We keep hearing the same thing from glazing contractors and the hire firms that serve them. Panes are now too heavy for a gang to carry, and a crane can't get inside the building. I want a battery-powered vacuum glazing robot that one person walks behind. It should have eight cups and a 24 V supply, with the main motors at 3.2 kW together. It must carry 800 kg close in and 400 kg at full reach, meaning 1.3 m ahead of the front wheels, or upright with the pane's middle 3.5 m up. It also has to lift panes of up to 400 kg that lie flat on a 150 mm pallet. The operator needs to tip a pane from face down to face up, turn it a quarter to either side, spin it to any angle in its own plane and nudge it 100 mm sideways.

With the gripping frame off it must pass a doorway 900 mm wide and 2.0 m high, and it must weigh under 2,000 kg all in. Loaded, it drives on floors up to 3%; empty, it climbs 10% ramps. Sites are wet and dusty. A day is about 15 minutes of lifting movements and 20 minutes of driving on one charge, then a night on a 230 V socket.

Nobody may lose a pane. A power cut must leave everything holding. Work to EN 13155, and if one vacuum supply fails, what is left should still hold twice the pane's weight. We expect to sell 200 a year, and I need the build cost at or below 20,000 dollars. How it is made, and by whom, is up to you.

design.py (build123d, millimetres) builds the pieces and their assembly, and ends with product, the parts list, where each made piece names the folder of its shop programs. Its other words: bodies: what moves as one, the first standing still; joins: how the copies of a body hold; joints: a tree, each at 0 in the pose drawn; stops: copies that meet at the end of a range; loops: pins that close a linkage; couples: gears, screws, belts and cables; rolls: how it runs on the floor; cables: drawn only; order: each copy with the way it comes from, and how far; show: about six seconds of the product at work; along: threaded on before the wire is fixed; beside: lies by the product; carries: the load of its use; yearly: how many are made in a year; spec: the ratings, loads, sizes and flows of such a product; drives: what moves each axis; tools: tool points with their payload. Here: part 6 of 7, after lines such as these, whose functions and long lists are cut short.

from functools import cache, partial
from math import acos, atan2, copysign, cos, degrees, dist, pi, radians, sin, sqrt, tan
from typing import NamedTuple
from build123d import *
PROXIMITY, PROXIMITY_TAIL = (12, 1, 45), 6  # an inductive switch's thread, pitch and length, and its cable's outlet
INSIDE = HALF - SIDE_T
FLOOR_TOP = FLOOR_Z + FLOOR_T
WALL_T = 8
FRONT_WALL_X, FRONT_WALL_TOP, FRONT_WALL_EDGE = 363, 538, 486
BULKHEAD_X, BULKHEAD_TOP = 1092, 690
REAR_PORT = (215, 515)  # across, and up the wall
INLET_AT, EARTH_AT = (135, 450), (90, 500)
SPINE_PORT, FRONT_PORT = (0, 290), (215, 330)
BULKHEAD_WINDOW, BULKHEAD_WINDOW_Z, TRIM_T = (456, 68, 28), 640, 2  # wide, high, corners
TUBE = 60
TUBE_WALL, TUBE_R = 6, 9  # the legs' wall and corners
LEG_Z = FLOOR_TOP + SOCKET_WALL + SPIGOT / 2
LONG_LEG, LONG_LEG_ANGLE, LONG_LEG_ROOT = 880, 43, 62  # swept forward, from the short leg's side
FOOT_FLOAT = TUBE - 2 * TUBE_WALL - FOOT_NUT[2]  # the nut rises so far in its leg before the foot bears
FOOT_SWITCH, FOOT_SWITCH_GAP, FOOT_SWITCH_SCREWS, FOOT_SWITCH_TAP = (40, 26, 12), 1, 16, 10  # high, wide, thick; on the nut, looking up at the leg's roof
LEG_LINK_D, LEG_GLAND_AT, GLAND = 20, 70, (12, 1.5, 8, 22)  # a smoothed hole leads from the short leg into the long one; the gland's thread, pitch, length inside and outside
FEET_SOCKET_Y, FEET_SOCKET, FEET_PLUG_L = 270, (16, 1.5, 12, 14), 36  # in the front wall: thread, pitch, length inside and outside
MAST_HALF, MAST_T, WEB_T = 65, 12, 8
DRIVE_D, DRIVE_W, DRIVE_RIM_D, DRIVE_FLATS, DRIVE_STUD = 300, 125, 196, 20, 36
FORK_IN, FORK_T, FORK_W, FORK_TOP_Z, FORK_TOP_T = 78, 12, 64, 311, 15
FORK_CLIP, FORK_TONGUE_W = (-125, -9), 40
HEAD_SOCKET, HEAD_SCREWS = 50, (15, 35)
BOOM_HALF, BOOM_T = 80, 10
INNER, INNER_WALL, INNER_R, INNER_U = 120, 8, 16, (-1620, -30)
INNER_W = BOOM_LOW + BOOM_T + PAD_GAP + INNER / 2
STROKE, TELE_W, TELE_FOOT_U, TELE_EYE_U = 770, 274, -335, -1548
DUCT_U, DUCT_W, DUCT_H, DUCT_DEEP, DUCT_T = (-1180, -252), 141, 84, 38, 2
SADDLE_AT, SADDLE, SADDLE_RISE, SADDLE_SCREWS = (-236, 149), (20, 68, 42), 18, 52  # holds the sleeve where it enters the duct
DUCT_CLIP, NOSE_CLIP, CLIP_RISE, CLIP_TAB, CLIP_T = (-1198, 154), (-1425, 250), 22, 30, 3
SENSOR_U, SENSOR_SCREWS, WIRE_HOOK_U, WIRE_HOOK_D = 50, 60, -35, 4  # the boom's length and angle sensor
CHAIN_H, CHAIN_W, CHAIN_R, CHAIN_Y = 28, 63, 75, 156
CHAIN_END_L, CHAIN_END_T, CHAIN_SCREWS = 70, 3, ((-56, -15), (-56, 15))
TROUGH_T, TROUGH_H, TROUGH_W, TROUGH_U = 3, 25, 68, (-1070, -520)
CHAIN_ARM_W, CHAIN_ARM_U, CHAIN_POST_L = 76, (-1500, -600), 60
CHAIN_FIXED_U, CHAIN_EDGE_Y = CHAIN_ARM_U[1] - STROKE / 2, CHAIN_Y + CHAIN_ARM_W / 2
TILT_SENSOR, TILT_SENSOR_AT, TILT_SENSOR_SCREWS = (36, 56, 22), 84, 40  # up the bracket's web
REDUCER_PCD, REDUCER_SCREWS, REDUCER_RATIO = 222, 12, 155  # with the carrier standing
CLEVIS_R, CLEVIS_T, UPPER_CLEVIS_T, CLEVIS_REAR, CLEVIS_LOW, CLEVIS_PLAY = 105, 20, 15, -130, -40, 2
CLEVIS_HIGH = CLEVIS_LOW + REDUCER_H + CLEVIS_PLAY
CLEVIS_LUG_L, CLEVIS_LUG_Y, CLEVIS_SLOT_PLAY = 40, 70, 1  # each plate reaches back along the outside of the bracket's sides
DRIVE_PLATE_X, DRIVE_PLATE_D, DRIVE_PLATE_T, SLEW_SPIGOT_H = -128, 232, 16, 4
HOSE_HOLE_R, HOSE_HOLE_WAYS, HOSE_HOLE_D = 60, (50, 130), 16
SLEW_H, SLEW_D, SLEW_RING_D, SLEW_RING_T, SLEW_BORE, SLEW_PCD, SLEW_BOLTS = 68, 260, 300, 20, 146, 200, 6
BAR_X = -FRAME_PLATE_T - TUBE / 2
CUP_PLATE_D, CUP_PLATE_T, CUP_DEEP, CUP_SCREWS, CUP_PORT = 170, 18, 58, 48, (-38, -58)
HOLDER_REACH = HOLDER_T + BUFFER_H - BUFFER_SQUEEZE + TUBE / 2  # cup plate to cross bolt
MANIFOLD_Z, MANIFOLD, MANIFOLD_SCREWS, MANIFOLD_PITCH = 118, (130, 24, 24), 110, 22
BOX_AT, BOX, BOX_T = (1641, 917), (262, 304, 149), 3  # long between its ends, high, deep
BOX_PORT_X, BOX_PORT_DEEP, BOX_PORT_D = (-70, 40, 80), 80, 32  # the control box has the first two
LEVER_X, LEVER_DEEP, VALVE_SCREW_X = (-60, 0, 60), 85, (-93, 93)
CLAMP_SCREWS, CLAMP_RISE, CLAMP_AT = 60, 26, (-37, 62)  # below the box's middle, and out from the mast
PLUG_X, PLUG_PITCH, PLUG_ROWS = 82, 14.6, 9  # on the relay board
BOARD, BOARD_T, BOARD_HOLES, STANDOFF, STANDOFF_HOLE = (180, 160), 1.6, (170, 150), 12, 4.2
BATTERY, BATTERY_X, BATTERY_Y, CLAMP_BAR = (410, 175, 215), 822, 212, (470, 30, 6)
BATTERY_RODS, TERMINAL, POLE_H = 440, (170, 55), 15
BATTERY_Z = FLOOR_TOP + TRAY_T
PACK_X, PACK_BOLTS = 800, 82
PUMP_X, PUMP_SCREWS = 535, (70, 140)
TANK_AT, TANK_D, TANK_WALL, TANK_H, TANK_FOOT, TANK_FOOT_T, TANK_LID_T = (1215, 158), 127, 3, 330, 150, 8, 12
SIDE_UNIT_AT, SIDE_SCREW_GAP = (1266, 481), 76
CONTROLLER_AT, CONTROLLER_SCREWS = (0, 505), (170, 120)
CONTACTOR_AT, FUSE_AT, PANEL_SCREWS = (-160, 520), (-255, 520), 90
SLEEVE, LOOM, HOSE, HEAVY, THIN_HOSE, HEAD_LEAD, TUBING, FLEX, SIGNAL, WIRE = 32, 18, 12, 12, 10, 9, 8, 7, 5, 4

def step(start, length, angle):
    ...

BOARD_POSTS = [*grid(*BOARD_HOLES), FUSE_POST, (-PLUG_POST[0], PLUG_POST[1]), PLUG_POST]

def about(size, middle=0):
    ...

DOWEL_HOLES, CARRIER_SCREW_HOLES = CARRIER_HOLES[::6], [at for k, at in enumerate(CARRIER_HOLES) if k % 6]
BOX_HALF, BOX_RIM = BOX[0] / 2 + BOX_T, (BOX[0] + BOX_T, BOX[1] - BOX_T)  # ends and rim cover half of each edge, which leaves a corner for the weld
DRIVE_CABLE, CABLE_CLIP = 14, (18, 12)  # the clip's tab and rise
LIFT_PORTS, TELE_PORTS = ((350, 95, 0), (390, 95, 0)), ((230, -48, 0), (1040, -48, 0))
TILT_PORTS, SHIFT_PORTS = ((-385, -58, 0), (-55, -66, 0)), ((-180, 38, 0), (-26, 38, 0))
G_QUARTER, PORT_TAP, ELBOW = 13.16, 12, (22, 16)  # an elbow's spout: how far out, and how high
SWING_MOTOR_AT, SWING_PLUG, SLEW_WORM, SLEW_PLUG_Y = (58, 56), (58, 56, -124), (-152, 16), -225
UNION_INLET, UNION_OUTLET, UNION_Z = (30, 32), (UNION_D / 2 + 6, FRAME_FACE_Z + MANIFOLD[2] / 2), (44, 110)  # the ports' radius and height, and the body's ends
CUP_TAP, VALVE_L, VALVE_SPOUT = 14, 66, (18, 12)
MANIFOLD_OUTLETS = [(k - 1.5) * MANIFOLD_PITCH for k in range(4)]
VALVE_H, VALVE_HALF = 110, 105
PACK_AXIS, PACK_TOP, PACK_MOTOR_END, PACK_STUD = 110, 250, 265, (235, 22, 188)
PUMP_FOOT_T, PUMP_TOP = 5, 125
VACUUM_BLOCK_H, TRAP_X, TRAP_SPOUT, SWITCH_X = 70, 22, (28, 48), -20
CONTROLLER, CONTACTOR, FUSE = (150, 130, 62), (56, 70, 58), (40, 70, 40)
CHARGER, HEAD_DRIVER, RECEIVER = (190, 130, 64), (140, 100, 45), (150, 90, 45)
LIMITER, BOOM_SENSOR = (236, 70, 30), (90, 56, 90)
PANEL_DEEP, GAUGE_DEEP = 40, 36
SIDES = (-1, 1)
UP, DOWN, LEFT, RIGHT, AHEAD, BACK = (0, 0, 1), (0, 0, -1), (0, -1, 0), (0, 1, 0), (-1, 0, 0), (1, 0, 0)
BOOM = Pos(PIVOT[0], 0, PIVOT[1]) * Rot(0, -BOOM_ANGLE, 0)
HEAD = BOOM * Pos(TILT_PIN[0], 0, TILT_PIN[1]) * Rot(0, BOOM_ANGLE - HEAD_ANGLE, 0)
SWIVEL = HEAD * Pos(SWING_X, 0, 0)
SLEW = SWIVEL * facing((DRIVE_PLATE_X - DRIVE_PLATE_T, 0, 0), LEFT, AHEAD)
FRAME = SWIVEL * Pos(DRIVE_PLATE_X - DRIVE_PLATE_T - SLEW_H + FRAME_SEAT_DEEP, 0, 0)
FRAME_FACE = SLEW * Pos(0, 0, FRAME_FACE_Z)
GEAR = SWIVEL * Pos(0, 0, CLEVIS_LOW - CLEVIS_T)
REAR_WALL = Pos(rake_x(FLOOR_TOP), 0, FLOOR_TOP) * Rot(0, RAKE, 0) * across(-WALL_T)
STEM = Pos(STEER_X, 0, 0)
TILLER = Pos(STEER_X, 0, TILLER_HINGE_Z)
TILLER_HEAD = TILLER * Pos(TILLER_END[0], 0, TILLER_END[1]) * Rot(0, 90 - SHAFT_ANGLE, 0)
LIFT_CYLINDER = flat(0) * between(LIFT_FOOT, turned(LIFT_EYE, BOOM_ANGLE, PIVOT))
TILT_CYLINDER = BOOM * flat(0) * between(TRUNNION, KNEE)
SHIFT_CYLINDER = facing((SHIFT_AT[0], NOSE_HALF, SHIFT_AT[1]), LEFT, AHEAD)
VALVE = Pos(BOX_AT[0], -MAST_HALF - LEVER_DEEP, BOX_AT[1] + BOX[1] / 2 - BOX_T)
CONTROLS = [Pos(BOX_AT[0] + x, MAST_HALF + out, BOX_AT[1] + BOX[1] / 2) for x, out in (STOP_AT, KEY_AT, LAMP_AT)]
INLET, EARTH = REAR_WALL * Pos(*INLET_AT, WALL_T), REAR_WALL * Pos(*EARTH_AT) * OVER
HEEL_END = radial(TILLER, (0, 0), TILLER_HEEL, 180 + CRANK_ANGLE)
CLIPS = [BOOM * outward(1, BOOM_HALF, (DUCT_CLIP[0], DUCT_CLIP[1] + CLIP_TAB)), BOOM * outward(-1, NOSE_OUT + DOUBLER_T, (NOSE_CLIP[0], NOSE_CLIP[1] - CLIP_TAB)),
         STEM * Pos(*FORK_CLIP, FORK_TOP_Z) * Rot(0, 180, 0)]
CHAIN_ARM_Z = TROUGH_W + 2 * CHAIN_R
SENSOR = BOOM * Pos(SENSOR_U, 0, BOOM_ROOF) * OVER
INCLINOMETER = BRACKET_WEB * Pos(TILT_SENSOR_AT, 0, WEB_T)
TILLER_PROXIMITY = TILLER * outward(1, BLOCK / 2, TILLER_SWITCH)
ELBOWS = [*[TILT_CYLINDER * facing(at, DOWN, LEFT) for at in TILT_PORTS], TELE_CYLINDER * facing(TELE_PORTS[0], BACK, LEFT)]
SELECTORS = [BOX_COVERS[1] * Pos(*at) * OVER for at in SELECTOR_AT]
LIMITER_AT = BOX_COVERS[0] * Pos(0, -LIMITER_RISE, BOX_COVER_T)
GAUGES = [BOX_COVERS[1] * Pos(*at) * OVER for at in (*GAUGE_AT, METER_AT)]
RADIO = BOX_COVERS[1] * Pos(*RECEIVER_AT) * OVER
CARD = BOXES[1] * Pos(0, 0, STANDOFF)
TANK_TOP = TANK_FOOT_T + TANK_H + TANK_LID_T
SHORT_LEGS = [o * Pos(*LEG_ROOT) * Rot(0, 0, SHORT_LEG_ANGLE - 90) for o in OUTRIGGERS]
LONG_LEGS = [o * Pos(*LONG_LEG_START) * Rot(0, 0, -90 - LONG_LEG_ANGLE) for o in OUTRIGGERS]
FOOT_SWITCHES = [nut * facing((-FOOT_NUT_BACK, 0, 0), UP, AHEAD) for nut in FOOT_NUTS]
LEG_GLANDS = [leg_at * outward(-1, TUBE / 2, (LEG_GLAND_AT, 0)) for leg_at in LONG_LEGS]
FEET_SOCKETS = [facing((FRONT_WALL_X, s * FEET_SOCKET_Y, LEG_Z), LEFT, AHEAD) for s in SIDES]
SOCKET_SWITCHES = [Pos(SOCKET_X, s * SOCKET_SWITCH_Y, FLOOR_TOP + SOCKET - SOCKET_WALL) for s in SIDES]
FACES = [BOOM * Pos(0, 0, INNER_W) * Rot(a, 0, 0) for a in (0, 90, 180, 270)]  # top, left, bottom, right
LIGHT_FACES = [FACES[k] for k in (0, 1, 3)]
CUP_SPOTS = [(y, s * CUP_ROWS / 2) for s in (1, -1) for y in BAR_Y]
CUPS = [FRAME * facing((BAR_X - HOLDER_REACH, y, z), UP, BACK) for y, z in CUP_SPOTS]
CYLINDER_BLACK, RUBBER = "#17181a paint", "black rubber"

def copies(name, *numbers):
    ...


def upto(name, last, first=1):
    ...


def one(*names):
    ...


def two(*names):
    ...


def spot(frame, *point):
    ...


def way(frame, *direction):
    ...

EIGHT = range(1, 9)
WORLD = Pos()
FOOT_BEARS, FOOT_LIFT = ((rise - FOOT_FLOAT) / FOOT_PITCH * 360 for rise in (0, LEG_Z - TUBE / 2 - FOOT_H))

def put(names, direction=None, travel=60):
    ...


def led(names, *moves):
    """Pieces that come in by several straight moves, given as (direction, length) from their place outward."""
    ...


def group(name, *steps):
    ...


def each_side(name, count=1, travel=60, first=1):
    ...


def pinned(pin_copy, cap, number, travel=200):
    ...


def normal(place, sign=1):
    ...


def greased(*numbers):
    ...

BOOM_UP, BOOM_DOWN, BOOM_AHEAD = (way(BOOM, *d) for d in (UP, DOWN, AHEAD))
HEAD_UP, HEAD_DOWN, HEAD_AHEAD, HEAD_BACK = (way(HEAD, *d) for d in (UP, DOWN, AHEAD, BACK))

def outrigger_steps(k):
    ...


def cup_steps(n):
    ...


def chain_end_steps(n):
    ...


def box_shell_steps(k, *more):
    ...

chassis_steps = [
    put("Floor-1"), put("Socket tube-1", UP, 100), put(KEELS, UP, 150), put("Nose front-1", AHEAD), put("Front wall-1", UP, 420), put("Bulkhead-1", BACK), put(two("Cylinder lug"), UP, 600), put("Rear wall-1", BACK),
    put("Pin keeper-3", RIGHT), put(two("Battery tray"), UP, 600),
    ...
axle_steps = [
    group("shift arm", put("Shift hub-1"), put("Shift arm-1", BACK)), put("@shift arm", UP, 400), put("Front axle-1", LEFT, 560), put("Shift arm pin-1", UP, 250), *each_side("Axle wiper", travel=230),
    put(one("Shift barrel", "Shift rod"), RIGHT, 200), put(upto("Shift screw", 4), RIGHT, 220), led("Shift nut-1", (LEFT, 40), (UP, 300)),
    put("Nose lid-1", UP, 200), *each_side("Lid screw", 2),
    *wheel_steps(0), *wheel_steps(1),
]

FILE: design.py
steering_steps = [
    put(one("Steering bearing inner", "Steering bearing outer"), DOWN, 40), put("Steering spacer-1", UP, 230), put(["Steering bearing inner-2", "Steering bearing outer-2"], UP, 40),
    group("fork", put("Fork top-1"), put("Steering stem-1", UP), put(two("Fork leg"), DOWN), put("Steering stop pin-1", UP), put("Cable clip-1", DOWN), put("Clip screw-3", DOWN),
          put(one("Drive motor", "Drive rim", "Drive tyre"), DOWN, 200), *each_side("Axle washer"), *each_side("Axle nut"), *each_side("Torque arm bolt")),
    put("@fork", DOWN, 340), put("Stem ring-1", UP, 110), put("Stem key-1", BACK, 30),
    group("tiller block", put("Tiller block-1"), put("Tiller lug-1", LEFT), put("Switch lug-1", RIGHT), put("Block tab-1", BACK)),
    put("@tiller block", UP, 110), put("Large cap-5", UP, 100), put("Large cap screw-5", UP, 110),
    group("tiller", put("Tiller arm-1"), put("Tiller boss-1", LEFT, 80), put("Tiller tab-1", way(TILLER_HEAD, *BACK)), put("Tiller cam-1", RIGHT), put("Heel bar-1", LEFT, 90), put("Heel cap-1", normal(HEEL_END)),
          put([*one("Tiller head", "Belly button"), *two("Throttle")], normal(TILLER_HEAD), 80), put(two("Tiller head screw"), LEFT, 80), put(two("Tiller head nut"), RIGHT, 30)),
    led("@tiller", (AHEAD, 45), (UP, 150)), put("Tiller pin-1", RIGHT, 100), put("Tiller cap-1", LEFT, 30), put("Small cap screw-7", LEFT, 40),
    put(one("Gas spring barrel", "Gas spring rod"), LEFT), put(two("Shoulder screw"), LEFT), put("Tiller switch-1", RIGHT), put("Tiller switch nut-1", RIGHT),
]

# The rods are screwed through the mast's plates first and locate the slabs, which hang from an eye bolt; each side's nuts hold that side alone.
ballast_steps = [put(two("Ballast rod"), LEFT, 400), *each_side("Ballast slab", travel=300), put("Left ballast face-1", LEFT), put("Right ballast face-1", RIGHT), *each_side("Ballast nut", 2)]

tub_steps = [
    put("Earth terminal-1", normal(EARTH)), put("Earth screw-1", normal(EARTH)),
    put(two("Feet socket"), AHEAD), put(two("Socket switch"), UP, 400), put(two("Socket switch nut"), UP, 400),
    group("lift cylinder", put(one("Lift barrel", "Lowering knob", "Lift rod", "Lift eye")), *greased(12, 13)), put("@lift cylinder", way(LIFT_CYLINDER, *BACK), 600),
    led("Lift foot pin-1", (RIGHT, 140), (UP, 600)), led("Large cap-3", (LEFT, 30), (UP, 600)), led("Large cap screw-3", (LEFT, 40), (UP, 600)),
    put(one("Pack block", "Pack motor", "Pack tank"), UP, 620), put(two("Pack bolt"), DOWN, 40),
    put(two("Vacuum pump"), UP, 500), put(upto("Pump screw", 8), UP, 500),
    *[s for n in (1, 2) for s in (group(f"tank {n}", put(f"Tank foot-{n}"), put(f"Tank shell-{n}", UP), put(f"Tank lid-{n}", UP), put(f"Vacuum block-{n}", UP), put(f"Water trap-{n}", UP)), put(f"@tank {n}", UP, 620))],
    put(upto("Tank screw", 8), UP, 620), put(one("Charger", "Head driver"), UP, 400), *each_side("Side screw", 2),
    put("Edge trim-1", AHEAD), put(one("Traction controller", "Contactor", "Main fuse"), UP, 330), led(upto("Panel screw", 8), (AHEAD, 90), (UP, 330)),
    *[s for n in (1, 2) for s in (group(f"battery {n}", put(f"Battery-{n}"), put(f"Battery packing-{n}", DOWN, 40)), put(f"@battery {n}", UP, 600))],
    put(upto("Battery rod", 4), UP, 600), put(two("Battery clamp"), UP, 400), put(upto("Battery nut", 4), UP, 400),
    put([*upto("Wall grommet", 3), "Mains inlet-1"], normal(REAR_WALL), 60), put("Wall grommet-4", AHEAD), led("Panel nut-4", (normal(REAR_WALL, -1), 50), (UP, 250)),
]

boom_steps = [
    group("outer boom", put("Boom side-1"), put(one("Boom top", "Boom bottom"), RIGHT), put("Boom cap-1", way(BOOM, *BACK)), put("Boom side-2", RIGHT), *each_side("Duct post", 3),
          put([*two("Pin keeper"), "Chain trough-1"], RIGHT), *chain_end_steps(1), put("Boom sensor-1", BOOM_DOWN, 240), put(two("Sensor screw"), BOOM_UP)),
    put("@outer boom", UP, 250), led(two("Eye spacer"), (BOOM_AHEAD, 200), (BOOM_DOWN, 100)),
    *pinned("Boom pin-1", "Large cap", 1), *pinned("Boom pin-2", "Large cap", 2),
    group("inner boom", put("Inner boom-1"), put("Inner boom cap-1", BOOM_AHEAD), *each_side("Nose plate"), *each_side("Nose doubler"), *each_side("Trunnion boss"),
          put([*two("Nose pin keeper"), "Chain post-1"], RIGHT), put("Chain arm-1", RIGHT), *chain_end_steps(2),
          *[s for k, face in enumerate(FACES) for s in (put(f"Pad shim-{k + 5}", normal(face)), put(f"Tail pad-{k + 1}", normal(face)), put(copies("Tail pad screw", 2 * k + 1, 2 * k + 2), normal(face)))],
          put("Nose spacer-1", BOOM_DOWN, 80), put("Tie bolt-1", LEFT, 200), put("Tie nut-1", RIGHT)),
    put("@inner boom", BOOM_AHEAD, 1420),
    *[put(f"{name}-{k + 1}", normal(face)) for k, face in enumerate(FACES) for name in ("Mouth pad", "Pad shim")], put("Bottom pad cover-1", BOOM_DOWN), put(upto("Bottom cover screw", 4), BOOM_DOWN),
    *[s for k, face in enumerate(LIGHT_FACES) for s in (put(f"Pad cover-{k + 1}", normal(face)), put(upto("Pad cover screw", 4 * k + 4, 4 * k + 1), normal(face)))],
    put(one("Telescope barrel", "Telescope rod"), BOOM_UP, 260), put("Port elbow-3", BOOM_UP),
    *pinned("Lug pin-2", "Small cap", 2), *pinned("Nose pin-1", "Small cap", 3), put("Hoist spacer-1", BOOM_UP, 100), *pinned("Lug pin-1", "Small cap", 1),
    put("Left duct-1", LEFT), put("Right duct-1", RIGHT), *each_side("Duct screw", 3), *each_side("Sleeve saddle"), *each_side("Saddle screw", 2),
    *[put(f"{name}-{k + 1}", normal(at)) for k, at in enumerate(CLIPS[:2]) for name in ("Hose clip", "Clip screw")],
]

head_steps = [
    group("rocker", put("Rocker boss-1"), *each_side("Rocker plate"), put("Pin keeper-4", RIGHT), *each_side("Rocker bush"), *greased(2)),
    put("@rocker", BOOM_UP, 300), *pinned("Rocker pin-1", "Small cap", 4),
    group("tilt cylinder", put(one("Tilt barrel", "Tilt rod")), put(two("Port elbow"), normal(ELBOWS[0])), *greased(14)),
    put("@tilt cylinder", BOOM_UP, 150), *each_side("Trunnion pin"), *each_side("Trunnion screw", 2), *greased(10, 11),
    group("bracket", put("Bracket side-1"), put("Bracket web-1", RIGHT), put(one("Clevis plate", "Upper clevis plate"), HEAD_AHEAD, 200), put("Bracket side-2", HEAD_BACK, 160), put("Bracket boss-1", LEFT, 140),
          put("Pin keeper-5", RIGHT), *each_side("Pivot bush", first=3), *greased(3), put("Tilt sensor-1", HEAD_BACK, 60), put(two("Tilt sensor screw"), HEAD_BACK, 60)),
    put("@bracket", BOOM_AHEAD, 200), *pinned("Tilt pin-1", "Large cap", 4),
    *[s for n in (1, 2) for s in (group(f"link {n}", put(f"Curved link-{n}"), put(copies("Link bush", 2 * n - 1, 2 * n), LEFT), *greased(2 * n + 4, 2 * n + 5)), put(f"@link {n}", BOOM_UP, 150))],
    put("Link spacer-1", HEAD_AHEAD, 100), *pinned("Link pin-1", "Small cap", 5), *pinned("Link pin-2", "Small cap", 6),
    group("swivel", put("Swing hub-1"), put("Drive plate-1", HEAD_AHEAD), put(one("Slewing housing", "Slewing motor", "Slewing ring"), HEAD_AHEAD), put(upto("Slewing bolt", SLEW_BOLTS), HEAD_BACK, 50), *greased(15),
          put(one("Swing ring", "Swing sun", "Swing carrier", "Swing hold flange"), HEAD_UP, 55), put(upto("Swing ring screw", REDUCER_SCREWS), HEAD_UP, 50)),
    put("@swivel", HEAD_AHEAD, 260), put("Swing cap-1", HEAD_UP), put(upto("Swing cap screw", 4), HEAD_UP), put(two("Carrier dowel"), HEAD_DOWN), put(upto("Carrier screw", len(CARRIER_SCREW_HOLES)), HEAD_DOWN),
    put(one("Swing motor", "Swing end switch", "Swing output"), HEAD_DOWN, 100), put(upto("Swing motor screw", 4), HEAD_DOWN, 220),
]

frame_steps = [
    group("ladder", put("Rail-1"), put(two("Frame post", "Frame strut"), HEAD_UP), put("Rail-2", HEAD_UP), put(two("Bar stub"), HEAD_DOWN), put(copies("Bar stub", 3, 4), HEAD_UP), *each_side("Bar sleeve", 2), put("Frame plate-1", HEAD_BACK),
          put(upto("Rail spacer", 4), HEAD_BACK, 80), put(two("Manifold"), HEAD_AHEAD, 80), put(upto("Manifold screw", 4), HEAD_AHEAD, 80), put(two("Cross bar"), HEAD_UP, 720), put(upto("Sleeve bolt", 4), HEAD_BACK, 110), put(upto("Sleeve nut", 4), HEAD_AHEAD, 40),
          put(upto("Rail bolt", 4), HEAD_BACK, 100), put(upto("Rail nut", 4), HEAD_AHEAD, 40), put(upto("Tube plug", 4), HEAD_UP, 30), put(upto("Tube plug", 8, 5), HEAD_DOWN, 30)),
    put("@ladder", HEAD_AHEAD, 60), put(upto("Frame screw", SLEW_BOLTS), HEAD_AHEAD, 110),
    put(one("Union shaft", "Union body"), HEAD_AHEAD, 140), put([*two("Union screw"), "Strap screw-1"], HEAD_AHEAD, 140),
    *[s for n in EIGHT for s in cup_steps(n)],
]

box_steps = [
    group("cover", put("Cover top-1"), put("Left cover bevel-1", LEFT), put("Right cover bevel-1", RIGHT), *each_side("Cover skirt")),
    led("@cover", (UP, 100), (AHEAD, 420), (UP, 200)), *each_side("Cover screw", 4),
    *box_shell_steps(0), *box_shell_steps(1, put(upto("Standoff", len(BOARD_POSTS)), LEFT, 30)), *each_side("Box bolt", 4, 200),
    put([*two("Loom grommet"), *upto("Box grommet", 3)], DOWN, 30), led("Lever block-1", (DOWN, 50), (LEFT, 150)), put(two("Valve washer"), UP, 120), put(two("Valve screw"), UP, 120), put(upto("Valve lever", 3), UP),
    put("Relay board-1", RIGHT, 200), put(upto("Board screw", len(BOARD_POSTS)), RIGHT, 200), put(one("Stop button", "Key switch", "Warning lamp"), UP, 60),
    *[led(f"Panel nut-{n}", (DOWN, 60), (RIGHT, 150)) for n in (1, 2, 3)],
    group("valve box cover", put("Valve box cover-1"), put("Load limiter-1", RIGHT), put(two("Limiter washer"), LEFT), put(two("Limiter screw"), LEFT)),
    group("control box cover", put("Control box cover-1"), put([*two("Vacuum gauge"), *one("Battery gauge", "Selector", "Recovery switch", "Release button", "Sounder", "Radio receiver")], RIGHT),
          put([*upto("Gauge nut", 3), *upto("Panel nut", 8, 5), *two("Receiver screw")], LEFT)),
    put("@valve box cover", LEFT, 200), put("@control box cover", RIGHT, 200), *each_side("Box washer", 4), *each_side("Box screw", 4),
    put(copies("Hose clamp", 1, 3), BACK), put(copies("Hose clamp", 2, 4), BACK), put(upto("Clamp screw", 4), BACK, 70),
]

# Weldments are bored and coated before their bushes go in, and each cable is laid before the cover over it; the order has no steps for these
order = [*chassis_steps, *tub_steps, *axle_steps, *steering_steps, *ballast_steps, *box_steps, *boom_steps, *head_steps, *frame_steps, *outrigger_steps(0), *outrigger_steps(1),
         put(one("Radio transmitter", "Transmitter top"), UP)]


# ---- Cables and hoses
def station(body, frame=WORLD):
    """Gives the points of a cable in a frame that a body carries, each with its heading if that is fixed."""
    return lambda x, y, z, heading=None: (body, Vector(spot(frame, x, y, z)), heading and Vector(way(frame, *heading)))


def cable(d, finish, *stations):
    """Where no heading is given, it lies between the way in and the way out."""
    chords = [(b[1] - a[1]).normalized() for a, b in zip(stations, stations[1:])]
    through = []
    for (body, at, heading), before, after in zip(stations, chords[:1] + chords, chords + chords[-1:]):
        heading = before + after if heading is None else heading
        through.append([body, [round(v, 1) for v in at], [round(v, 3) for v in heading.normalized()]])
    return {"d": d, "finish": finish, "through": through}


tub, on_wall, on_board, on_valve = (station("chassis", frame) for frame in (WORLD, REAR_WALL, CARD, VALVE))
on_fork, on_tiller = station("fork", STEM), station("tiller", TILLER)
on_boom, on_nose, on_bracket = station("boom", BOOM), station("inner boom", BOOM), station("bracket", HEAD)
on_swivel, on_frame = station("swivel", SWIVEL), station("cup frame", FRAME_FACE)
on_lift, on_tilt, on_shift = station("lift barrel", LIFT_CYLINDER), station("tilt barrel", TILT_CYLINDER), station("chassis", SHIFT_CYLINDER)

RED, WHITE, BLUE, GREEN = "red plastic", "white plastic", "blue plastic", "green plastic"
CLIP_Y, CLIP_LANE, SIGNAL_LANE = BOOM_HALF + CLIP_RISE, 6, 7

CHAIN_LOW, CHAIN_HIGH = (w + TROUGH_T + CHAIN_H / 2 for w in (TROUGH_W, CHAIN_ARM_Z))
DUCT_Y, SLEEVE_END_U = BOOM_HALF + SADDLE_RISE, DUCT_U[1] - 60
CLAMP_X, PLUG_TOP = BOX_AT[0] + BOX_HALF + CLAMP_RISE, BOARD_T + 14
BLOCK_TOP = FLOOR_TOP + TANK_TOP + VACUUM_BLOCK_H
LOOM_END = tub(BOX_AT[0] + BOX_PORT_X[0], MAST_HALF + BOX_PORT_DEEP, 830, UP)
HOOK_W = INNER_W + INNER / 2 - INNER_WALL - 2
COIL_R, COIL_TURNS, COIL_AT, COIL_BEND, COIL_LEG = 24, 22, (-1465, -45), 88, 70


def on_pole(side, outer, heading):
    """The left battery's outer pole is plus, the right one's is minus."""
    return tub(BATTERY_X + TERMINAL[0], side * (BATTERY_Y + outer * TERMINAL[1]), BATTERY_Z + BATTERY[2] + POLE_H, heading)


def on_pack(x, y, heading=UP):
    return tub(PACK_X + x, y, FLOOR_TOP + PACK_TOP, heading)


def on_pack_motor(side, heading):
    return tub(PACK_X + PACK_STUD[0], side * PACK_STUD[1], FLOOR_TOP + PACK_STUD[2], heading)


def on_panel(at, size, across, up, out, heading):
    """On a unit on the bulkhead; across and up count in halves of its case, out in its depth."""
    return tub(BULKHEAD_X - out * size[2], at[0] + across * size[0] / 2, at[1] + up * size[1] / 2, heading)


on_fuse, on_contactor, on_controller = (partial(on_panel, *unit_at) for unit_at in ((FUSE_AT, FUSE), (CONTACTOR_AT, CONTACTOR), (CONTROLLER_AT, CONTROLLER)))


def on_side_unit(side, size, along, up, heading):
    return tub(SIDE_UNIT_AT[0] + along * size[0] / 2, side * (INSIDE - size[2] / 2), SIDE_UNIT_AT[1] + up * size[1] / 2, heading)


on_charger, on_driver = partial(on_side_unit, -1, CHARGER), partial(on_side_unit, 1, HEAD_DRIVER)


def behind(frame, depth, heading=UP):
    """At the back of a switch, lamp or gauge."""
    return station("chassis", frame)(0, 0, -depth, heading)


def plug_y(row):
    return ((PLUG_ROWS - 1) / 2 - row) * PLUG_PITCH


def on_plug(side, row, heading=UP):
    return on_board(side * PLUG_X, plug_y(row), PLUG_TOP, heading)


def on_trap(side):
    return tub(TANK_AT[0] + TRAP_X + TRAP_SPOUT[0], side * TANK_AT[1], BLOCK_TOP + TRAP_SPOUT[1], BACK)


def in_window(y, up=0, heading=BACK):
    return tub(BULKHEAD_X + WALL_T / 2, y, BULKHEAD_WINDOW_Z + up, heading)


def in_wall(side, up):
    return on_wall(side * REAR_PORT[0], REAR_PORT[1] + up, WALL_T / 2, UP)


def under_limiter(along):
    return station("chassis", LIMITER_AT)(along, LIMITER[1] / 2, LIMITER[2] / 2, (0, 1, 0))


def in_box(side, port, heading=UP):
    """Straight through the grommet."""
    return [tub(BOX_AT[0] + BOX_PORT_X[port], side * (MAST_HALF + BOX_PORT_DEEP), BOX_AT[1] - BOX[1] / 2 + heading[2] * rise, heading) for rise in (-8, 8)]


def into_spine(y):
    """Past the lift cylinder and through the rear wall, between the mast's plates."""
    return [tub(1260, 76, 590 + 2 * y), tub(1370, 62 + y, 505 + y), on_wall(y, SPINE_PORT[1], WALL_T / 2, UP)]


def sleeve_up_the_mast(side, bow):
    """From the pack through the rear wall, the clamp on the box and round the pivot into the duct."""
    y = side * (MAST_HALF + CLAMP_AT[1])
    return cable(SLEEVE, RUBBER, on_pack(18, side * 41), tub(930, side * 90, 610), in_window(side * 118), tub(1330, side * 190, 690),
                 in_wall(side, -9), tub(1680, side * 170, 622), tub(CLAMP_X, y, 765, UP), tub(CLAMP_X, y, 1010, UP),
                 tub(1876, y + side * bow, 1212), tub(1908, y + side * bow, 1385), on_boom(52, y + side * bow, 24), on_boom(-80, side * (112 + bow / 2), 126),
                 *[on_boom(u, side * DUCT_Y, SADDLE_AT[1], AHEAD) for u in (SADDLE_AT[0] + SADDLE[0], SLEEVE_END_U)])


def on_spout(body, k):
    return station(body, ELBOWS[k])(ELBOW[0], 0, ELBOW[1], AHEAD)


def chain_lane(lane):
    return CHAIN_Y + (lane - 1.5) * 12


def chain_band(y):
    """One side of the energy chain: along its trough, round its bend and on to the arm."""
    bend = CHAIN_ARM_U[1] + 40
    return cable(CHAIN_H, "black plastic", *[on_boom(u, y, CHAIN_LOW, BACK) for u in (CHAIN_FIXED_U, bend)], on_boom(bend + CHAIN_R, y, CHAIN_LOW + CHAIN_R, UP),
                 on_boom(bend, y, CHAIN_HIGH, AHEAD), on_nose(CHAIN_ARM_U[1], y, CHAIN_HIGH, AHEAD))


def into_chain(d, lane, in_clip, rise=0):
    """From the right duct through the clip, and back into the chain's fixed end."""
    y, w, low = CLIP_Y + in_clip[0] * CLIP_LANE, DUCT_CLIP[1] + in_clip[1] * CLIP_LANE, CHAIN_LOW + rise
    turn_u, out = DUCT_CLIP[0] - 10 - 12 * lane, chain_lane(lane)
    return cable(d, RUBBER, on_boom(SLEEVE_END_U, DUCT_Y, w, AHEAD), on_boom(DUCT_U[0], y, w, AHEAD), on_boom(DUCT_CLIP[0] - 10, y, w, AHEAD),
                 on_boom(turn_u - 45, (y + out) / 2 + 12, (w + low) / 2, (0, out - y, low - w)), on_boom(turn_u, out, low, BACK), on_boom(CHAIN_FIXED_U, out, low, BACK))


def along_arm(lane, to, rise=0):
    """From the chain's moving end."""
    return [on_nose(u, chain_lane(lane), CHAIN_HIGH - 3 + rise, AHEAD) for u in (CHAIN_ARM_U[1], to)]


def tilt_hose(k):
    """Rises from its last tie in the arm in a bow, with slack for the barrel's swing on its trunnions."""
    x, y, _ = TILT_PORTS[k]
    tie_u, low_bow, high_bow = ((-1160, 185, 95), (-1270, -50, -8))[k]
    return cable(THIN_HOSE, RUBBER, *along_arm(3 - k, tie_u), on_tilt(x + low_bow, 60, -175), on_tilt(x + high_bow, y + 20, -135), on_tilt(x, y - ELBOW[1], -60, UP), on_spout("tilt barrel", k))


def head_cable(d, k, aside, *end):
    """Over the boom's mouth, down the left of the nose and across the tilt bracket."""
    up = 2 * CLIP_LANE * k
    through_clip = [on_nose(u, -CLIP_Y - aside, NOSE_CLIP[1] - CLIP_LANE + up, AHEAD) for u in reversed(about(16, NOSE_CLIP[0]))]
    return cable(d, RUBBER, *along_arm(k, -1290, aside), on_nose(-1375 + aside, 112 + up, 288), on_nose(-1400 + aside, 0, 343 + up, LEFT), on_nose(-1368 + aside, -80 - aside, 290 + up), *through_clip,
                 *[on_nose(u, -92 - aside, w + up) for u, w in ((-1510, 212), (-1636, 160), (-1850, 145))],
                 on_bracket(-115, -85 - aside, 111 + up), on_bracket(-215, -55 - aside, 135 + up), *end)


def to_swing_unit(aside):
    """Round the right of the tilt bracket to the plugs of the swing's motor and its angle sensor."""
    return [on_bracket(-235 - aside, 40, 125), on_bracket(-190, CLEVIS_LUG_Y + 30 + aside, CLEVIS_HIGH + UPPER_CLEVIS_T), on_bracket(-200, 120 + aside, -90), on_bracket(-270, 135 + aside, -150 + aside),
            station("bracket", GEAR)(SWING_PLUG[0], SWING_PLUG[1] + 33, SWING_PLUG[2] + 30 + 2 * aside, LEFT)]


def outrigger_leads(k):
    """Both feet's leads leave the long leg as one, which plugs into the front wall; inside, it and the socket switch's lead cross the keel to the left loom."""
    s = SIDES[k]
    long, short, in_gland, on_socket = (station("chassis", frames[k]) for frames in (LONG_LEGS, SHORT_LEGS, LEG_GLANDS, FEET_SOCKETS))
    switches = [station(f"foot nut {n + 1}", FOOT_SWITCHES[n])(-10, 0, FOOT_SWITCH[2], UP) for n in (2 * k, 2 * k + 1)]
    inner, outer, joined_at = in_gland(0, 0, -GLAND[2] - 2, UP), in_gland(0, 0, GLAND[3] + 2, UP), tub(560, s * 60, 450)
    return [
        cable(SIGNAL, RUBBER, switches[0], long(LEG_GLAND_AT + 40, 14, 0, AHEAD), inner, outer, tub(300, s * 362, LEG_Z), tub(272, s * 305, LEG_Z, (0, -s, 0)), on_socket(0, 0, FEET_SOCKET[3] + FEET_PLUG_L, DOWN)),
        cable(SIGNAL, RUBBER, switches[1], short(LONG_LEG_ROOT + 40, 10, 0, AHEAD), short(LONG_LEG_ROOT, TUBE_WALL - TUBE / 2, 0, LEFT), long(LEG_GLAND_AT - 28, 6, 0, BACK), inner),
        cable(SIGNAL, RUBBER, on_socket(0, 0, -FEET_SOCKET[2], DOWN), tub(400, s * FEET_SOCKET_Y, LEG_Z + 25, UP), tub(408, s * 255, 330), tub(450, s * 114, 432), joined_at, tub(715, -30, 470), on_pack(-22, -42, DOWN)),
        cable(SIGNAL, RUBBER, station("chassis", SOCKET_SWITCHES[k])(0, 0, PROXIMITY[2] + PROXIMITY_TAIL, UP), tub(455, s * 80, 405), joined_at),
    ]


def coil(phase):
    """The hanging loop of spiral tube, four points to a turn."""
    length, points = 2 * COIL_LEG + pi * COIL_BEND, []
    for k in range(4 * COIL_TURNS + 1):
        run = k / (4 * COIL_TURNS) * length - COIL_LEG
        bend = min(max(run / COIL_BEND, 0), pi)
        out, along = Vector(cos(bend), 0, -sin(bend)), Vector(-sin(bend), 0, -cos(bend))
        middle = Vector(COIL_AT[0], 0, COIL_AT[1]) + out * COIL_BEND + along * (run - bend * COIL_BEND)
        c, s = step((0, 0), 1, 90 * k + phase)
        heading = (Vector(RIGHT) * c - out * s) * 2 * pi * COIL_R + along * length / COIL_TURNS
        points.append(on_nose(*(middle + (out * c + Vector(RIGHT) * s) * COIL_R), tuple(heading)))
    return points


def vacuum_line(k):
    """From the right duct by the spiral, over the swing axis and through the drive plate to the rotary union."""
    s, y, w, on_slew = SIDES[k], 92 + 10 * k, DUCT_W - 7 + 10 * k, station("swivel", SLEW)
    at = partial(step, (0, 0), angle=HOSE_HOLE_WAYS[k])
    return cable(TUBING, WHITE, on_boom(SLEEVE_END_U, DUCT_Y - 8, w, AHEAD), on_boom(DUCT_U[0] + 55, DUCT_Y - 8, w, AHEAD),
                 on_boom(DUCT_CLIP[0], y, 118), on_boom(-1260, y + 16, 105), on_boom(-1345, y + 8, 46), *coil(180 * k), on_nose(-1610, y - 12, 25), on_nose(-1720, y, 70), on_nose(-1880, y, 110),
                 on_bracket(-90, y, 85), on_bracket(-210, 40 + s * 25, 135), on_swivel(10, s * 45, 150), on_swivel(-30, s * 120, 110), on_swivel(-82, s * 100, 56),
                 on_slew(*at(HOSE_HOLE_R), -DRIVE_PLATE_T - 2, UP), on_slew(*at(HOSE_HOLE_R), SLEW_SPIGOT_H, UP), on_slew(*at(UNION_INLET[0]), UNION_INLET[1], (*at(-1), 0)))


def manifold_feed(s):
    return cable(TUBING, WHITE, *[on_frame(0, s * r, MANIFOLD[2] / 2, (0, s, 0)) for r in (UNION_OUTLET[0], MANIFOLD_Z - MANIFOLD[1])])


def cup_line(n):
    """A manifold feeds the two outer cups of its own row and the two inner cups of the other, so that each circuit is centred on the pane."""
    (y, z), inner, outlet = CUP_SPOTS[n], n % 4 in (1, 2), MANIFOLD_OUTLETS[3 - n % 4]
    x, row, toward, clear = CUP_PORT[1] - y, copysign(1, z), copysign(1, -y), TUBE + 9
    s, outward_way = -row if inner else row, (0, row, 0)
    if inner:  # across the frame plate and over the other rail; the two circuits cross one above the other
        over = clear + 6 * (1 + s)
        run = [on_frame(outlet + toward * 20, s * (MANIFOLD_Z - 28), over), on_frame(x - toward * 20, row * 130, over + 10)]
    else:  # along the front of the rail
        run = [on_frame(outlet, s * (MANIFOLD_Z + 34), clear, outward_way), *[on_frame(at, s * 190, clear, (toward, 0, 0)) for at in (outlet + toward * 36, x - toward * 55)]]
    return cable(TUBING, RUBBER, on_frame(outlet, s * MANIFOLD_Z, MANIFOLD[2] + 8, UP), *run, on_frame(x, row * 250, clear, outward_way),
                 on_frame(x, z + CUP_PORT[0] - row * VALVE_SPOUT[0], HOLDER_REACH + TUBE / 2 - VALVE_SPOUT[1], outward_way))


# Rails
#   24 V battery: two 12 V 120 Ah batteries in series, charged at 18 A; main fuse 200 A, 35 mm2 cables.
#   24 V power, 170 A: from the main fuse through the contactor, which the key, the stop button and the radio's stop relay hold in.
#   24 V control, 9 A: from the 25 A control fuse by the terminal strip and the key (off, vacuum, run) to J1 of the relay board; it stays live after a stop, and so does the vacuum.
#     There it parts behind four fuses: pump A (F1), pump B (F2), run (F3), and alarm with suction valves (F4).
#   12 V alarm, 40 mA: from F4 through the board's regulator, 11.3 V. When the 24 V fails or is switched off while either suction valve is open (J12), the 9 V block stands in with 8.7 V.
#     Lamp (J4) and sounder (J16) both work from 6 to 15 V, and both stand outside the box.
#   230 V, 3 A: from the inlet to the charger only; the tub has its own earth screw.
# Loads and inputs
#   Drive motor, 62 A (120 A peak), and its brake, 1 A: traction controller, by the drive cable through the spine.
#   Pack motor, 105 A: the contactor's pump pole, which any valve's call closes; it returns to the battery.
#   Swing motor and slewing motor, 16 A each: the head driver's two 20 A channels, by the head cables through the right sleeve and the energy chain.
#   Swing brake, 0.6 A: the head driver's brake output, at the full 24 V while the swing runs; swing end switch, at 88 degrees each way: its end-switch inputs. Both by cores of the swing's cable.
#   Head driver's commands: the receiver, by the loom; its enable: the limiter.
#   Valve coils on the pack, 0.8 A each: the levers (lift, telescope, tilt) and the receiver (these and the side shift), through the limiter's outputs, by the cable between the boxes and the left loom.
#   Transmitter: all six arm axes, suction, and release with two hands; its back-up cable plugs into the receiver.
#   Load limiter, 0.4 A from J3: reads the lift cylinder's pressure sensor (left loom), the boom's length and angle (sensor lead), the tilt sensor and the swing's angle sensor (signal lead),
#     the four foot switches and two socket switches (outrigger leads and left loom), its own level sensor, the recovery switch and the vacuum permit (J11). A broken lead counts as the worst case.
#     Load: length, boom angle, tilt and swing give the cups' lever, and the pressure then the kilograms. The chart falls from 800 kg with the boom in to 400 kg extended, however the head stands.
#       At 105% of it, each move is cut in the direction that lengthens that lever or swings the pane further out; the way back stays free.
#     On its feet (both spigots home and all four feet bearing): the whole range is free. The least slope that would tip it is then 10 degrees.
#     On its wheels (any of the six switches open, or a plug out): the lift stays under 20 degrees, and with the head swung more than 15 degrees the chart is halved. The least slope is then 4 degrees.
#       If a switch opens beyond these limits, only the moves back toward them stay free. Travel and side shift are locked while any foot bears.
#     Level, with more than 50 kg on the cups or the boom out: beyond 2 degrees across or 3 along, lifting, extending and swinging out are cut, and the drive only creeps back the way it came.
#       Empty, with the boom in and under 20 degrees, no slope cuts travel: it climbs ramps of 14%, and the horn warns from 5 degrees across.
#     Without the permit, lifting, extending, swing and travel are cut. A turn of the recovery switch's key frees creep travel for 30 s from any cut but a bearing foot's.
#   Vacuum pumps, 2.5 A each: relays K1 and K2 (J6, J9), by the loom and the pump leads. Pump switches on the tanks, on at -70 kPa and off at -80: J5 and J8, by the block leads.
#   Vacuum watch, by the block leads: the two vacuum switches on the cups' side, closed beyond -60 kPa and by nothing else, lie in series (J7, J10). Beside them lie the two valves' release contacts, also in series (J17, J18).
#     So the permit (J11) is given and K3 held only when both circuits hold or both are released. A valve that misses its pulse, poor vacuum, a broken lead or a blown F4 drops K3, which sounds the alarm; topping up does not.
#   Suction valves, a 0.2 A pulse each way: the suction selector or the receiver, fed from J13; release also needs the release button. They stay as they are without power, and shut the tanks off at release.
#   Throttle, belly button, horn and the tiller's switch: traction controller, by the tiller cable. The switch is closed only from 7.5 to 37.5 degrees down; with the tiller let go or pushed right down,
#     the drive is cut and its brake is on, and the throttle must pass neutral before it drives again. The brake has a hand release for towing.
#   Stop chain: key switch and stop button (J2), then the receiver's stop relay (J14), in series to J3: contactor coil, controller, limiter, levers and the receiver's outputs.
#     The relay opens at the transmitter's stop button or when the link is lost; the receiver itself, 0.15 A, is fed ahead of it (J15).
#     Without power the brakes apply and all oil valves shut; the red knob on the lift cylinder then lowers the boom by hand.
#   Battery gauge: J1.
# Cores of one cable are drawn as one line, and a hose or lead ends where it enters a sleeve, loom or chain
cables = [
    # battery link, then plus through fuse and contactor to controller and pack, and their returns
    cable(HEAVY, RUBBER, on_pole(-1, -1, UP), tub(932, 0, 480, RIGHT), on_pole(1, -1, DOWN)),
    cable(HEAVY, RED, on_pole(-1, 1, UP), tub(992, -260, 440, UP), on_fuse(0, -0.6, 1, BACK)),
    cable(HEAVY, RED, on_fuse(0, 0.6, 1, AHEAD), tub(990, -215, 540, RIGHT), on_contactor(0, 0.6, 1, BACK)),
    cable(HEAVY, RED, on_contactor(1, 0.3, 0.5, RIGHT), on_controller(-1, 0.4, 0.5, RIGHT)),
    cable(HEAVY, RED, on_contactor(0, -0.6, 1, AHEAD), tub(975, -110, 490), tub(995, -40, 425), on_pack_motor(-1, DOWN)),
    cable(HEAVY, RUBBER, on_pack_motor(1, UP), tub(1005, 70, 430), tub(992, 200, 465, RIGHT), on_pole(1, 1, DOWN)),
    cable(HEAVY, RUBBER, on_controller(1, 0, 0.5, RIGHT), tub(1030, 210, 500), on_pole(1, 1, DOWN)),
    # drive cable and tiller cable, each with a loop for the steering: the first lies 580 long between the mast's plates, from the rear wall to the fork's clip, and full lock needs 540
    cable(DRIVE_CABLE, RUBBER, on_controller(0.8, 1, 0.85, UP), in_window(68, -12), *into_spine(7), tub(1503, 8, 370), tub(1495, 8, 270), tub(1545, 8, 215, BACK), tub(1597, 8, 275), tub(1650, 8, 342, BACK), tub(1712, 8, 318),
          *[on_fork(x, FORK_CLIP[1] + CABLE_CLIP[0], FORK_TOP_Z - CABLE_CLIP[1], BACK) for x in about(24, FORK_CLIP[0])], on_fork(-68, 70, 298), on_fork(-48, 135, 268), on_fork(-12, 178, 195),
          on_fork(0, FORK_IN + FORK_T + DRIVE_STUD, DRIVE_D / 2, LEFT)),
    cable(TUBING, RUBBER, on_controller(0.5, 1, 0.85, UP), in_window(52, -18), *into_spine(-9), tub(1570, -5, 470), tub(1640, 0, 612), tub(1699, 0, 624, BACK), tub(1755, 45, 600), tub(1805, 135, 580), tub(1870, 140, 595),
          on_fork(-15, 70, 640), on_tiller(55, 42, -15), on_tiller(150, 28, 60), on_tiller(205, 28, 200), station("tiller", TILLER_HEAD)(20, 27, -HEAD_SOCKET, UP)),
    cable(SIGNAL, RUBBER, station("fork", TILLER_PROXIMITY)(0, 0, PROXIMITY[2] + PROXIMITY_TAIL, UP), on_fork(30, 108, 700), on_fork(0, 100, 660), on_fork(-15, 70, 640)),  # the tiller's switch
    # mains lead and earth, charging leads, and the power feed, control feed and return of the head driver and its terminal strip
    cable(WIRE, GREEN, behind(INLET, PANEL_DEEP, DOWN), on_wall(112, 452, -52), on_wall(92, 466, -22), on_wall(EARTH_AT[0], EARTH_AT[1] - 7, -3, (0, 1, 0.2))),
    cable(FLEX, RUBBER, behind(INLET, PANEL_DEEP, DOWN), tub(1410, 90, 600), tub(1420, -120, 560), tub(1410, -245, 490), on_charger(1, 0, AHEAD)),
    cable(FLEX, RED, on_charger(-0.8, 1, UP), in_window(-205, 0, AHEAD), tub(1050, -235, 610), on_fuse(0, 1, 0.8, DOWN)),
    cable(THIN_HOSE, RUBBER, on_contactor(0, 1, 0.7, UP), tub(1000, -90, 640), tub(1000, 110, 660), in_window(190, 12), tub(1180, 255, 610), on_driver(-0.7, 1, DOWN)),
    cable(FLEX, RUBBER, on_charger(-0.6, 1, UP), in_window(-192, -14, AHEAD), tub(1050, -140, 605), on_controller(-1, 0.8, 0.5, RIGHT)),
    cable(FLEX, RED, on_fuse(0, 1, 0.55, UP), tub(1045, -170, 665), tub(1025, 100, 678), in_window(178, 20), tub(1180, 262, 632), on_driver(-0.5, 1, DOWN)),
    cable(THIN_HOSE, RUBBER, on_controller(1, 0.6, 0.5, RIGHT), tub(1048, 160, 590), in_window(198, -18), tub(1165, 255, 590), on_driver(-0.9, 1, DOWN)),
    # from the terminal strip: controller and contactor coils, pressure sensor, pack valves, pump leads and block leads
    cable(FLEX, RUBBER, on_driver(0.45, 1, UP), tub(1230, 235, 640), in_window(142, -18, AHEAD), tub(1048, 80, 618), on_controller(0, 1, 0.5, DOWN)),
    cable(WIRE, RUBBER, on_controller(-1, -0.4, 0.5, LEFT), on_contactor(1, -0.4, 0.5, LEFT)),
    cable(WIRE, RUBBER, on_driver(0.2, 1, UP), tub(1295, 190, 650), tub(1270, 100, 655), on_lift(370, 62, -28, UP)),
    cable(FLEX, RUBBER, on_driver(-0.3, 1, UP), in_window(165, 14, AHEAD), tub(900, 60, 600), on_pack(-8, 8, DOWN)),
    cable(FLEX, RUBBER, on_driver(-0.1, 1, UP), in_window(150, 20, AHEAD), tub(1000, -20, 670), tub(680, -BATTERY_Y, 520), tub(PUMP_X, -BATTERY_Y - 40, FLOOR_TOP + 79, DOWN)),
    cable(FLEX, RUBBER, on_driver(0.1, 1, UP), in_window(205, -8, AHEAD), tub(680, BATTERY_Y, 520), tub(PUMP_X, BATTERY_Y + 40, FLOOR_TOP + 79, DOWN)),
    cable(FLEX, RUBBER, on_driver(0.3, 1, UP), tub(1225, 205, 650), tub(TANK_AT[0] + SWITCH_X, TANK_AT[1], BLOCK_TOP + 30, DOWN)),
    cable(FLEX, RUBBER, on_driver(1, 0.4, BACK), tub(1420, 150, 560), tub(1400, -110, 690), tub(1235, -130, 660), tub(TANK_AT[0] + SWITCH_X, -TANK_AT[1], BLOCK_TOP + 30, DOWN)),
    # the loom to the control box, with the gauges' tubes in it
    cable(LOOM, RUBBER, on_driver(0.6, 1, UP), tub(1400, 235, 680), in_wall(1, 17), tub(1565, 175, 690), *in_box(1, 0), LOOM_END),
    *[cable(WIRE, RUBBER, LOOM_END, on_board(s * (PLUG_X - 4), plug_y(row) + 4, 45), on_plug(s, row, DOWN)) for s, rows in ((-1, (0, 4, 7, 8)), (1, range(PLUG_ROWS))) for row in rows],
    *[cable(WIRE, RUBBER, LOOM_END, station("chassis", at)(0, 20, -75), behind(at, PANEL_DEEP)) for at in SELECTORS[:3]],
    *[cable(WIRE, BLUE, LOOM_END, station("chassis", at)(-20, 30, -70), behind(at, GAUGE_DEEP)) for at in GAUGES[:2]],
    # the board's feed through the key, stop chain, lamp, sounder, the receiver's supply and both wires of its stop relay, battery gauge and the cable to the levers
    cable(WIRE, RED, LOOM_END, tub(1605, 180, 940), behind(CONTROLS[1], PANEL_DEEP)),
    cable(WIRE, RED, behind(CONTROLS[1], PANEL_DEEP, DOWN), on_board(-30, 5, 80), on_plug(-1, 0, DOWN)),
    cable(FLEX, RUBBER, behind(RADIO, 0, DOWN), tub(1585, 170, 862), tub(BOX_AT[0] + BOX_PORT_X[0], MAST_HALF + BOX_PORT_DEEP, 830, DOWN)),
    cable(WIRE, RUBBER, on_plug(-1, 1), on_board(-60, -30, 75), behind(CONTROLS[0], PANEL_DEEP)),
    cable(WIRE, RUBBER, behind(CONTROLS[0], PANEL_DEEP, DOWN), tub(1588, 170, 995, BACK), behind(CONTROLS[1], PANEL_DEEP)),
    cable(WIRE, RUBBER, behind(CONTROLS[1], PANEL_DEEP, DOWN), on_board(-35, -20, 70), on_plug(-1, 1, DOWN)),
    cable(WIRE, RUBBER, on_plug(-1, 5), on_board(-60, -55, 55), behind(CONTROLS[2], PANEL_DEEP)),
    cable(WIRE, RUBBER, on_plug(-1, 6), behind(SELECTORS[3], PANEL_DEEP + 30), behind(SELECTORS[3], PANEL_DEEP)),
    cable(WIRE, RUBBER, on_plug(-1, 2), behind(RADIO, 40), behind(RADIO, 0)),
    *[cable(WIRE, RED, on_board(-PLUG_X, plug_y(3) + y, PLUG_TOP, UP), *[station("chassis", RADIO)(3, y, -depth, UP) for depth in (40, 0)]) for y in about(5)],
    cable(WIRE, RUBBER, on_plug(-1, 0), on_board(10, 20, 60), behind(GAUGES[2], GAUGE_DEEP)),
    cable(THIN_HOSE, RUBBER, behind(RADIO, 0, DOWN), tub(1630, 150, 850), *in_box(1, 1, DOWN), tub(1700, 125, 660), tub(1770, 0, 610, LEFT), tub(1700, -125, 660),
          *in_box(-1, 1), on_valve(LEVER_X[2], 0, -VALVE_H, UP)),
    # the limiter's cable to the levers, the boom sensor's lead beside the left sleeve, and its draw wire, which pays out with the telescope
    cable(THIN_HOSE, RUBBER, under_limiter(0), tub(1665, -172, 895), on_valve(LEVER_X[2], 0, -VALVE_H, UP)),
    cable(THIN_HOSE, RUBBER, under_limiter(60), *in_box(-1, 2, DOWN), tub(1760, -125, 690), tub(1830, -105, 740), tub(1842, -100, 880, UP), tub(1852, -98, 1060), tub(1895, -100, 1215),
          tub(1920, -72, 1340), on_boom(128, -38, 30), on_boom(98, -12, 72), station("boom", SENSOR)(20, 0, BOOM_SENSOR[2], DOWN)),
    cable(1, "stainless steel", on_boom(SENSOR_U - BOOM_SENSOR[0] / 2, 0, HOOK_W, AHEAD), on_nose(WIRE_HOOK_U, 0, HOOK_W, AHEAD)),
    # the left loom from the pack's coils to the levers, and the hoses to the lift and shift cylinders
    cable(LOOM, RUBBER, on_pack(-22, -42), tub(900, -130, 630), in_window(-160, 8), tub(1330, -215, 715), in_wall(-1, 17), tub(1565, -175, 690),
          *in_box(-1, 0), on_valve(VALVE_SCREW_X[0], 0, 40 - VALVE_H, UP)),
    *[cable(HOSE, RUBBER, on_pack(28, 16 * k - 8), tub(900, 50 * k - 30, 600 + 30 * k), in_window(0, 24 * k - 12), on_lift(x, y, 0, LEFT)) for k, (x, y, _) in enumerate(LIFT_PORTS)],
    *[cable(THIN_HOSE, RUBBER, on_pack(-28, 46 - 16 * k), tub(690, 110 - 16 * k, 500), tub(480, FRONT_PORT[0] - 20, 390),
            tub(FRONT_WALL_X + WALL_T / 2, FRONT_PORT[0] + 9 - 18 * k, FRONT_PORT[1], AHEAD), on_shift(x, y + 45, -35), on_shift(x, y, 0, LEFT)) for k, (x, y, _) in enumerate(SHIFT_PORTS)],
    # the left sleeve holds the telescope's hoses
    sleeve_up_the_mast(-1, 0),
    cable(16, RUBBER, *[on_boom(u, -DUCT_Y, DUCT_W + 8, AHEAD) for u in (SLEEVE_END_U, -370)], on_boom(-428, -DUCT_Y, 205, UP), on_boom(-432, -DUCT_Y, 280), on_boom(-495, -85, 341),
          on_boom(-620, -70, 348), on_boom(-790, -58, 316), on_boom(-1010, -50, 313), on_boom(-1200, -28, 324), on_boom(TELE_FOOT_U - TELE_PORTS[1][0], 0, TELE_W - TELE_PORTS[1][1], AHEAD)),
    cable(HOSE, RUBBER, *[on_boom(u, -DUCT_Y, DUCT_W - 8, AHEAD) for u in (SLEEVE_END_U, -390)], on_boom(-452, -DUCT_Y, 200, UP), on_boom(-475, -DUCT_Y, 255), on_boom(-560, -85, 290),
          on_boom(-700, -58, 294), on_boom(-775, -36, 335, UP), on_boom(-730, -10, 378, BACK), on_boom(-660, 0, 358), on_spout("boom", 2)),
    # the right sleeve holds the tilt hoses, the head cables and both vacuum lines
    sleeve_up_the_mast(1, 70),
    *[into_chain(d, lane, (SIDES[lane % 2], -SIDES[lane // 2])) for lane, d in enumerate((HEAD_LEAD, HEAD_LEAD, THIN_HOSE, THIN_HOSE))],
    *map(chain_band, about(CHAIN_W - CHAIN_H - 2 * CHAIN_END_T, CHAIN_Y)),
    *map(tilt_hose, (0, 1)),
    cable(LOOM, RUBBER, on_driver(0.85, 1, UP), tub(1380, 230, 640), in_wall(1, -9)),
    head_cable(HEAD_LEAD, 0, 0, *to_swing_unit(0)),
    head_cable(HEAD_LEAD, 1, 0, on_bracket(-300, -10, 160), on_swivel(-15, 80, 160), on_swivel(-85, 170, 70), on_swivel(-100, 190, -110), station("swivel", SLEW)(SLEW_WORM[0], SLEW_PLUG_Y + 25, SLEW_WORM[1] - 31, UP)),
    # the limiter's signal lead: left loom, right sleeve, energy chain, then the tilt sensor and the swing's angle sensor
    cable(SIGNAL, RUBBER, under_limiter(-60), tub(1572, -190, 862), tub(1552, -162, 875), on_valve(VALVE_SCREW_X[0], -14, 40 - VALVE_H, UP)),
    cable(SIGNAL, RUBBER, on_wall(-REAR_PORT[0], REAR_PORT[1] + 17, WALL_T / 2, DOWN), tub(1440, -170, 682), tub(1415, -70, 685), tub(1415, 150, 650), in_wall(1, -9)),
    into_chain(SIGNAL, 0.5, (0, 0), SIGNAL_LANE),
    head_cable(SIGNAL, 0.5, SIGNAL_LANE, *to_swing_unit(SIGNAL_LANE)),

    cable(SIGNAL, RUBBER, station("bracket", INCLINOMETER)(0, 0, TILT_SENSOR[2], UP), on_bracket(-95, 0, 69, UP), on_bracket(-120, 0, 103), on_bracket(-170, -28, 122), on_bracket(-215, -55 - SIGNAL_LANE, 135 + CLIP_LANE)),
    # feet and sockets
    *outrigger_leads(0), *outrigger_leads(1),
    # vacuum: pump, check valve and tank, suction valve, gauge, trap, spiral, rotary union, manifold, cups
    *[cable(THIN_HOSE, BLUE, tub(PUMP_X, s * (BATTERY_Y - 30), FLOOR_TOP + PUMP_TOP, UP), tub(680, s * 185, 500), in_window(s * 180, -16),
            tub(TANK_AT[0] - 40, s * TANK_AT[1], BLOCK_TOP - 25, BACK)) for s in SIDES],
    cable(WIRE, BLUE, tub(TANK_AT[0] + 40, TANK_AT[1], BLOCK_TOP - 25, BACK), tub(1390, 195, 630), in_wall(1, 17)),
    cable(WIRE, BLUE, tub(TANK_AT[0] + 40, -TANK_AT[1], BLOCK_TOP - 25, BACK), tub(1400, -70, 640), tub(1405, 150, 680), in_wall(1, 17)),
    cable(TUBING, WHITE, on_trap(1), tub(1380, 195, 650), in_wall(1, -9)),
    cable(TUBING, WHITE, on_trap(-1), tub(1400, -70, 660), tub(1405, 150, 665), in_wall(1, -9)),
    *map(vacuum_line, (0, 1)),
    *map(manifold_feed, SIDES),
    *map(cup_line, range(len(CUPS))),
]

FEET_UP, FEET_DOWN = ({f"{name} {k}": to for k in range(1, 5) for name, to in zip(("foot", "foot nut"), ends)} for ends in ((FOOT_LIFT, 0), (FOOT_BEARS, FOOT_FLOAT)))
PAYLOAD, TOOL = 800, spot(FRAME, BAR_X - HOLDER_REACH - CUP_DEEP, 0, 0)
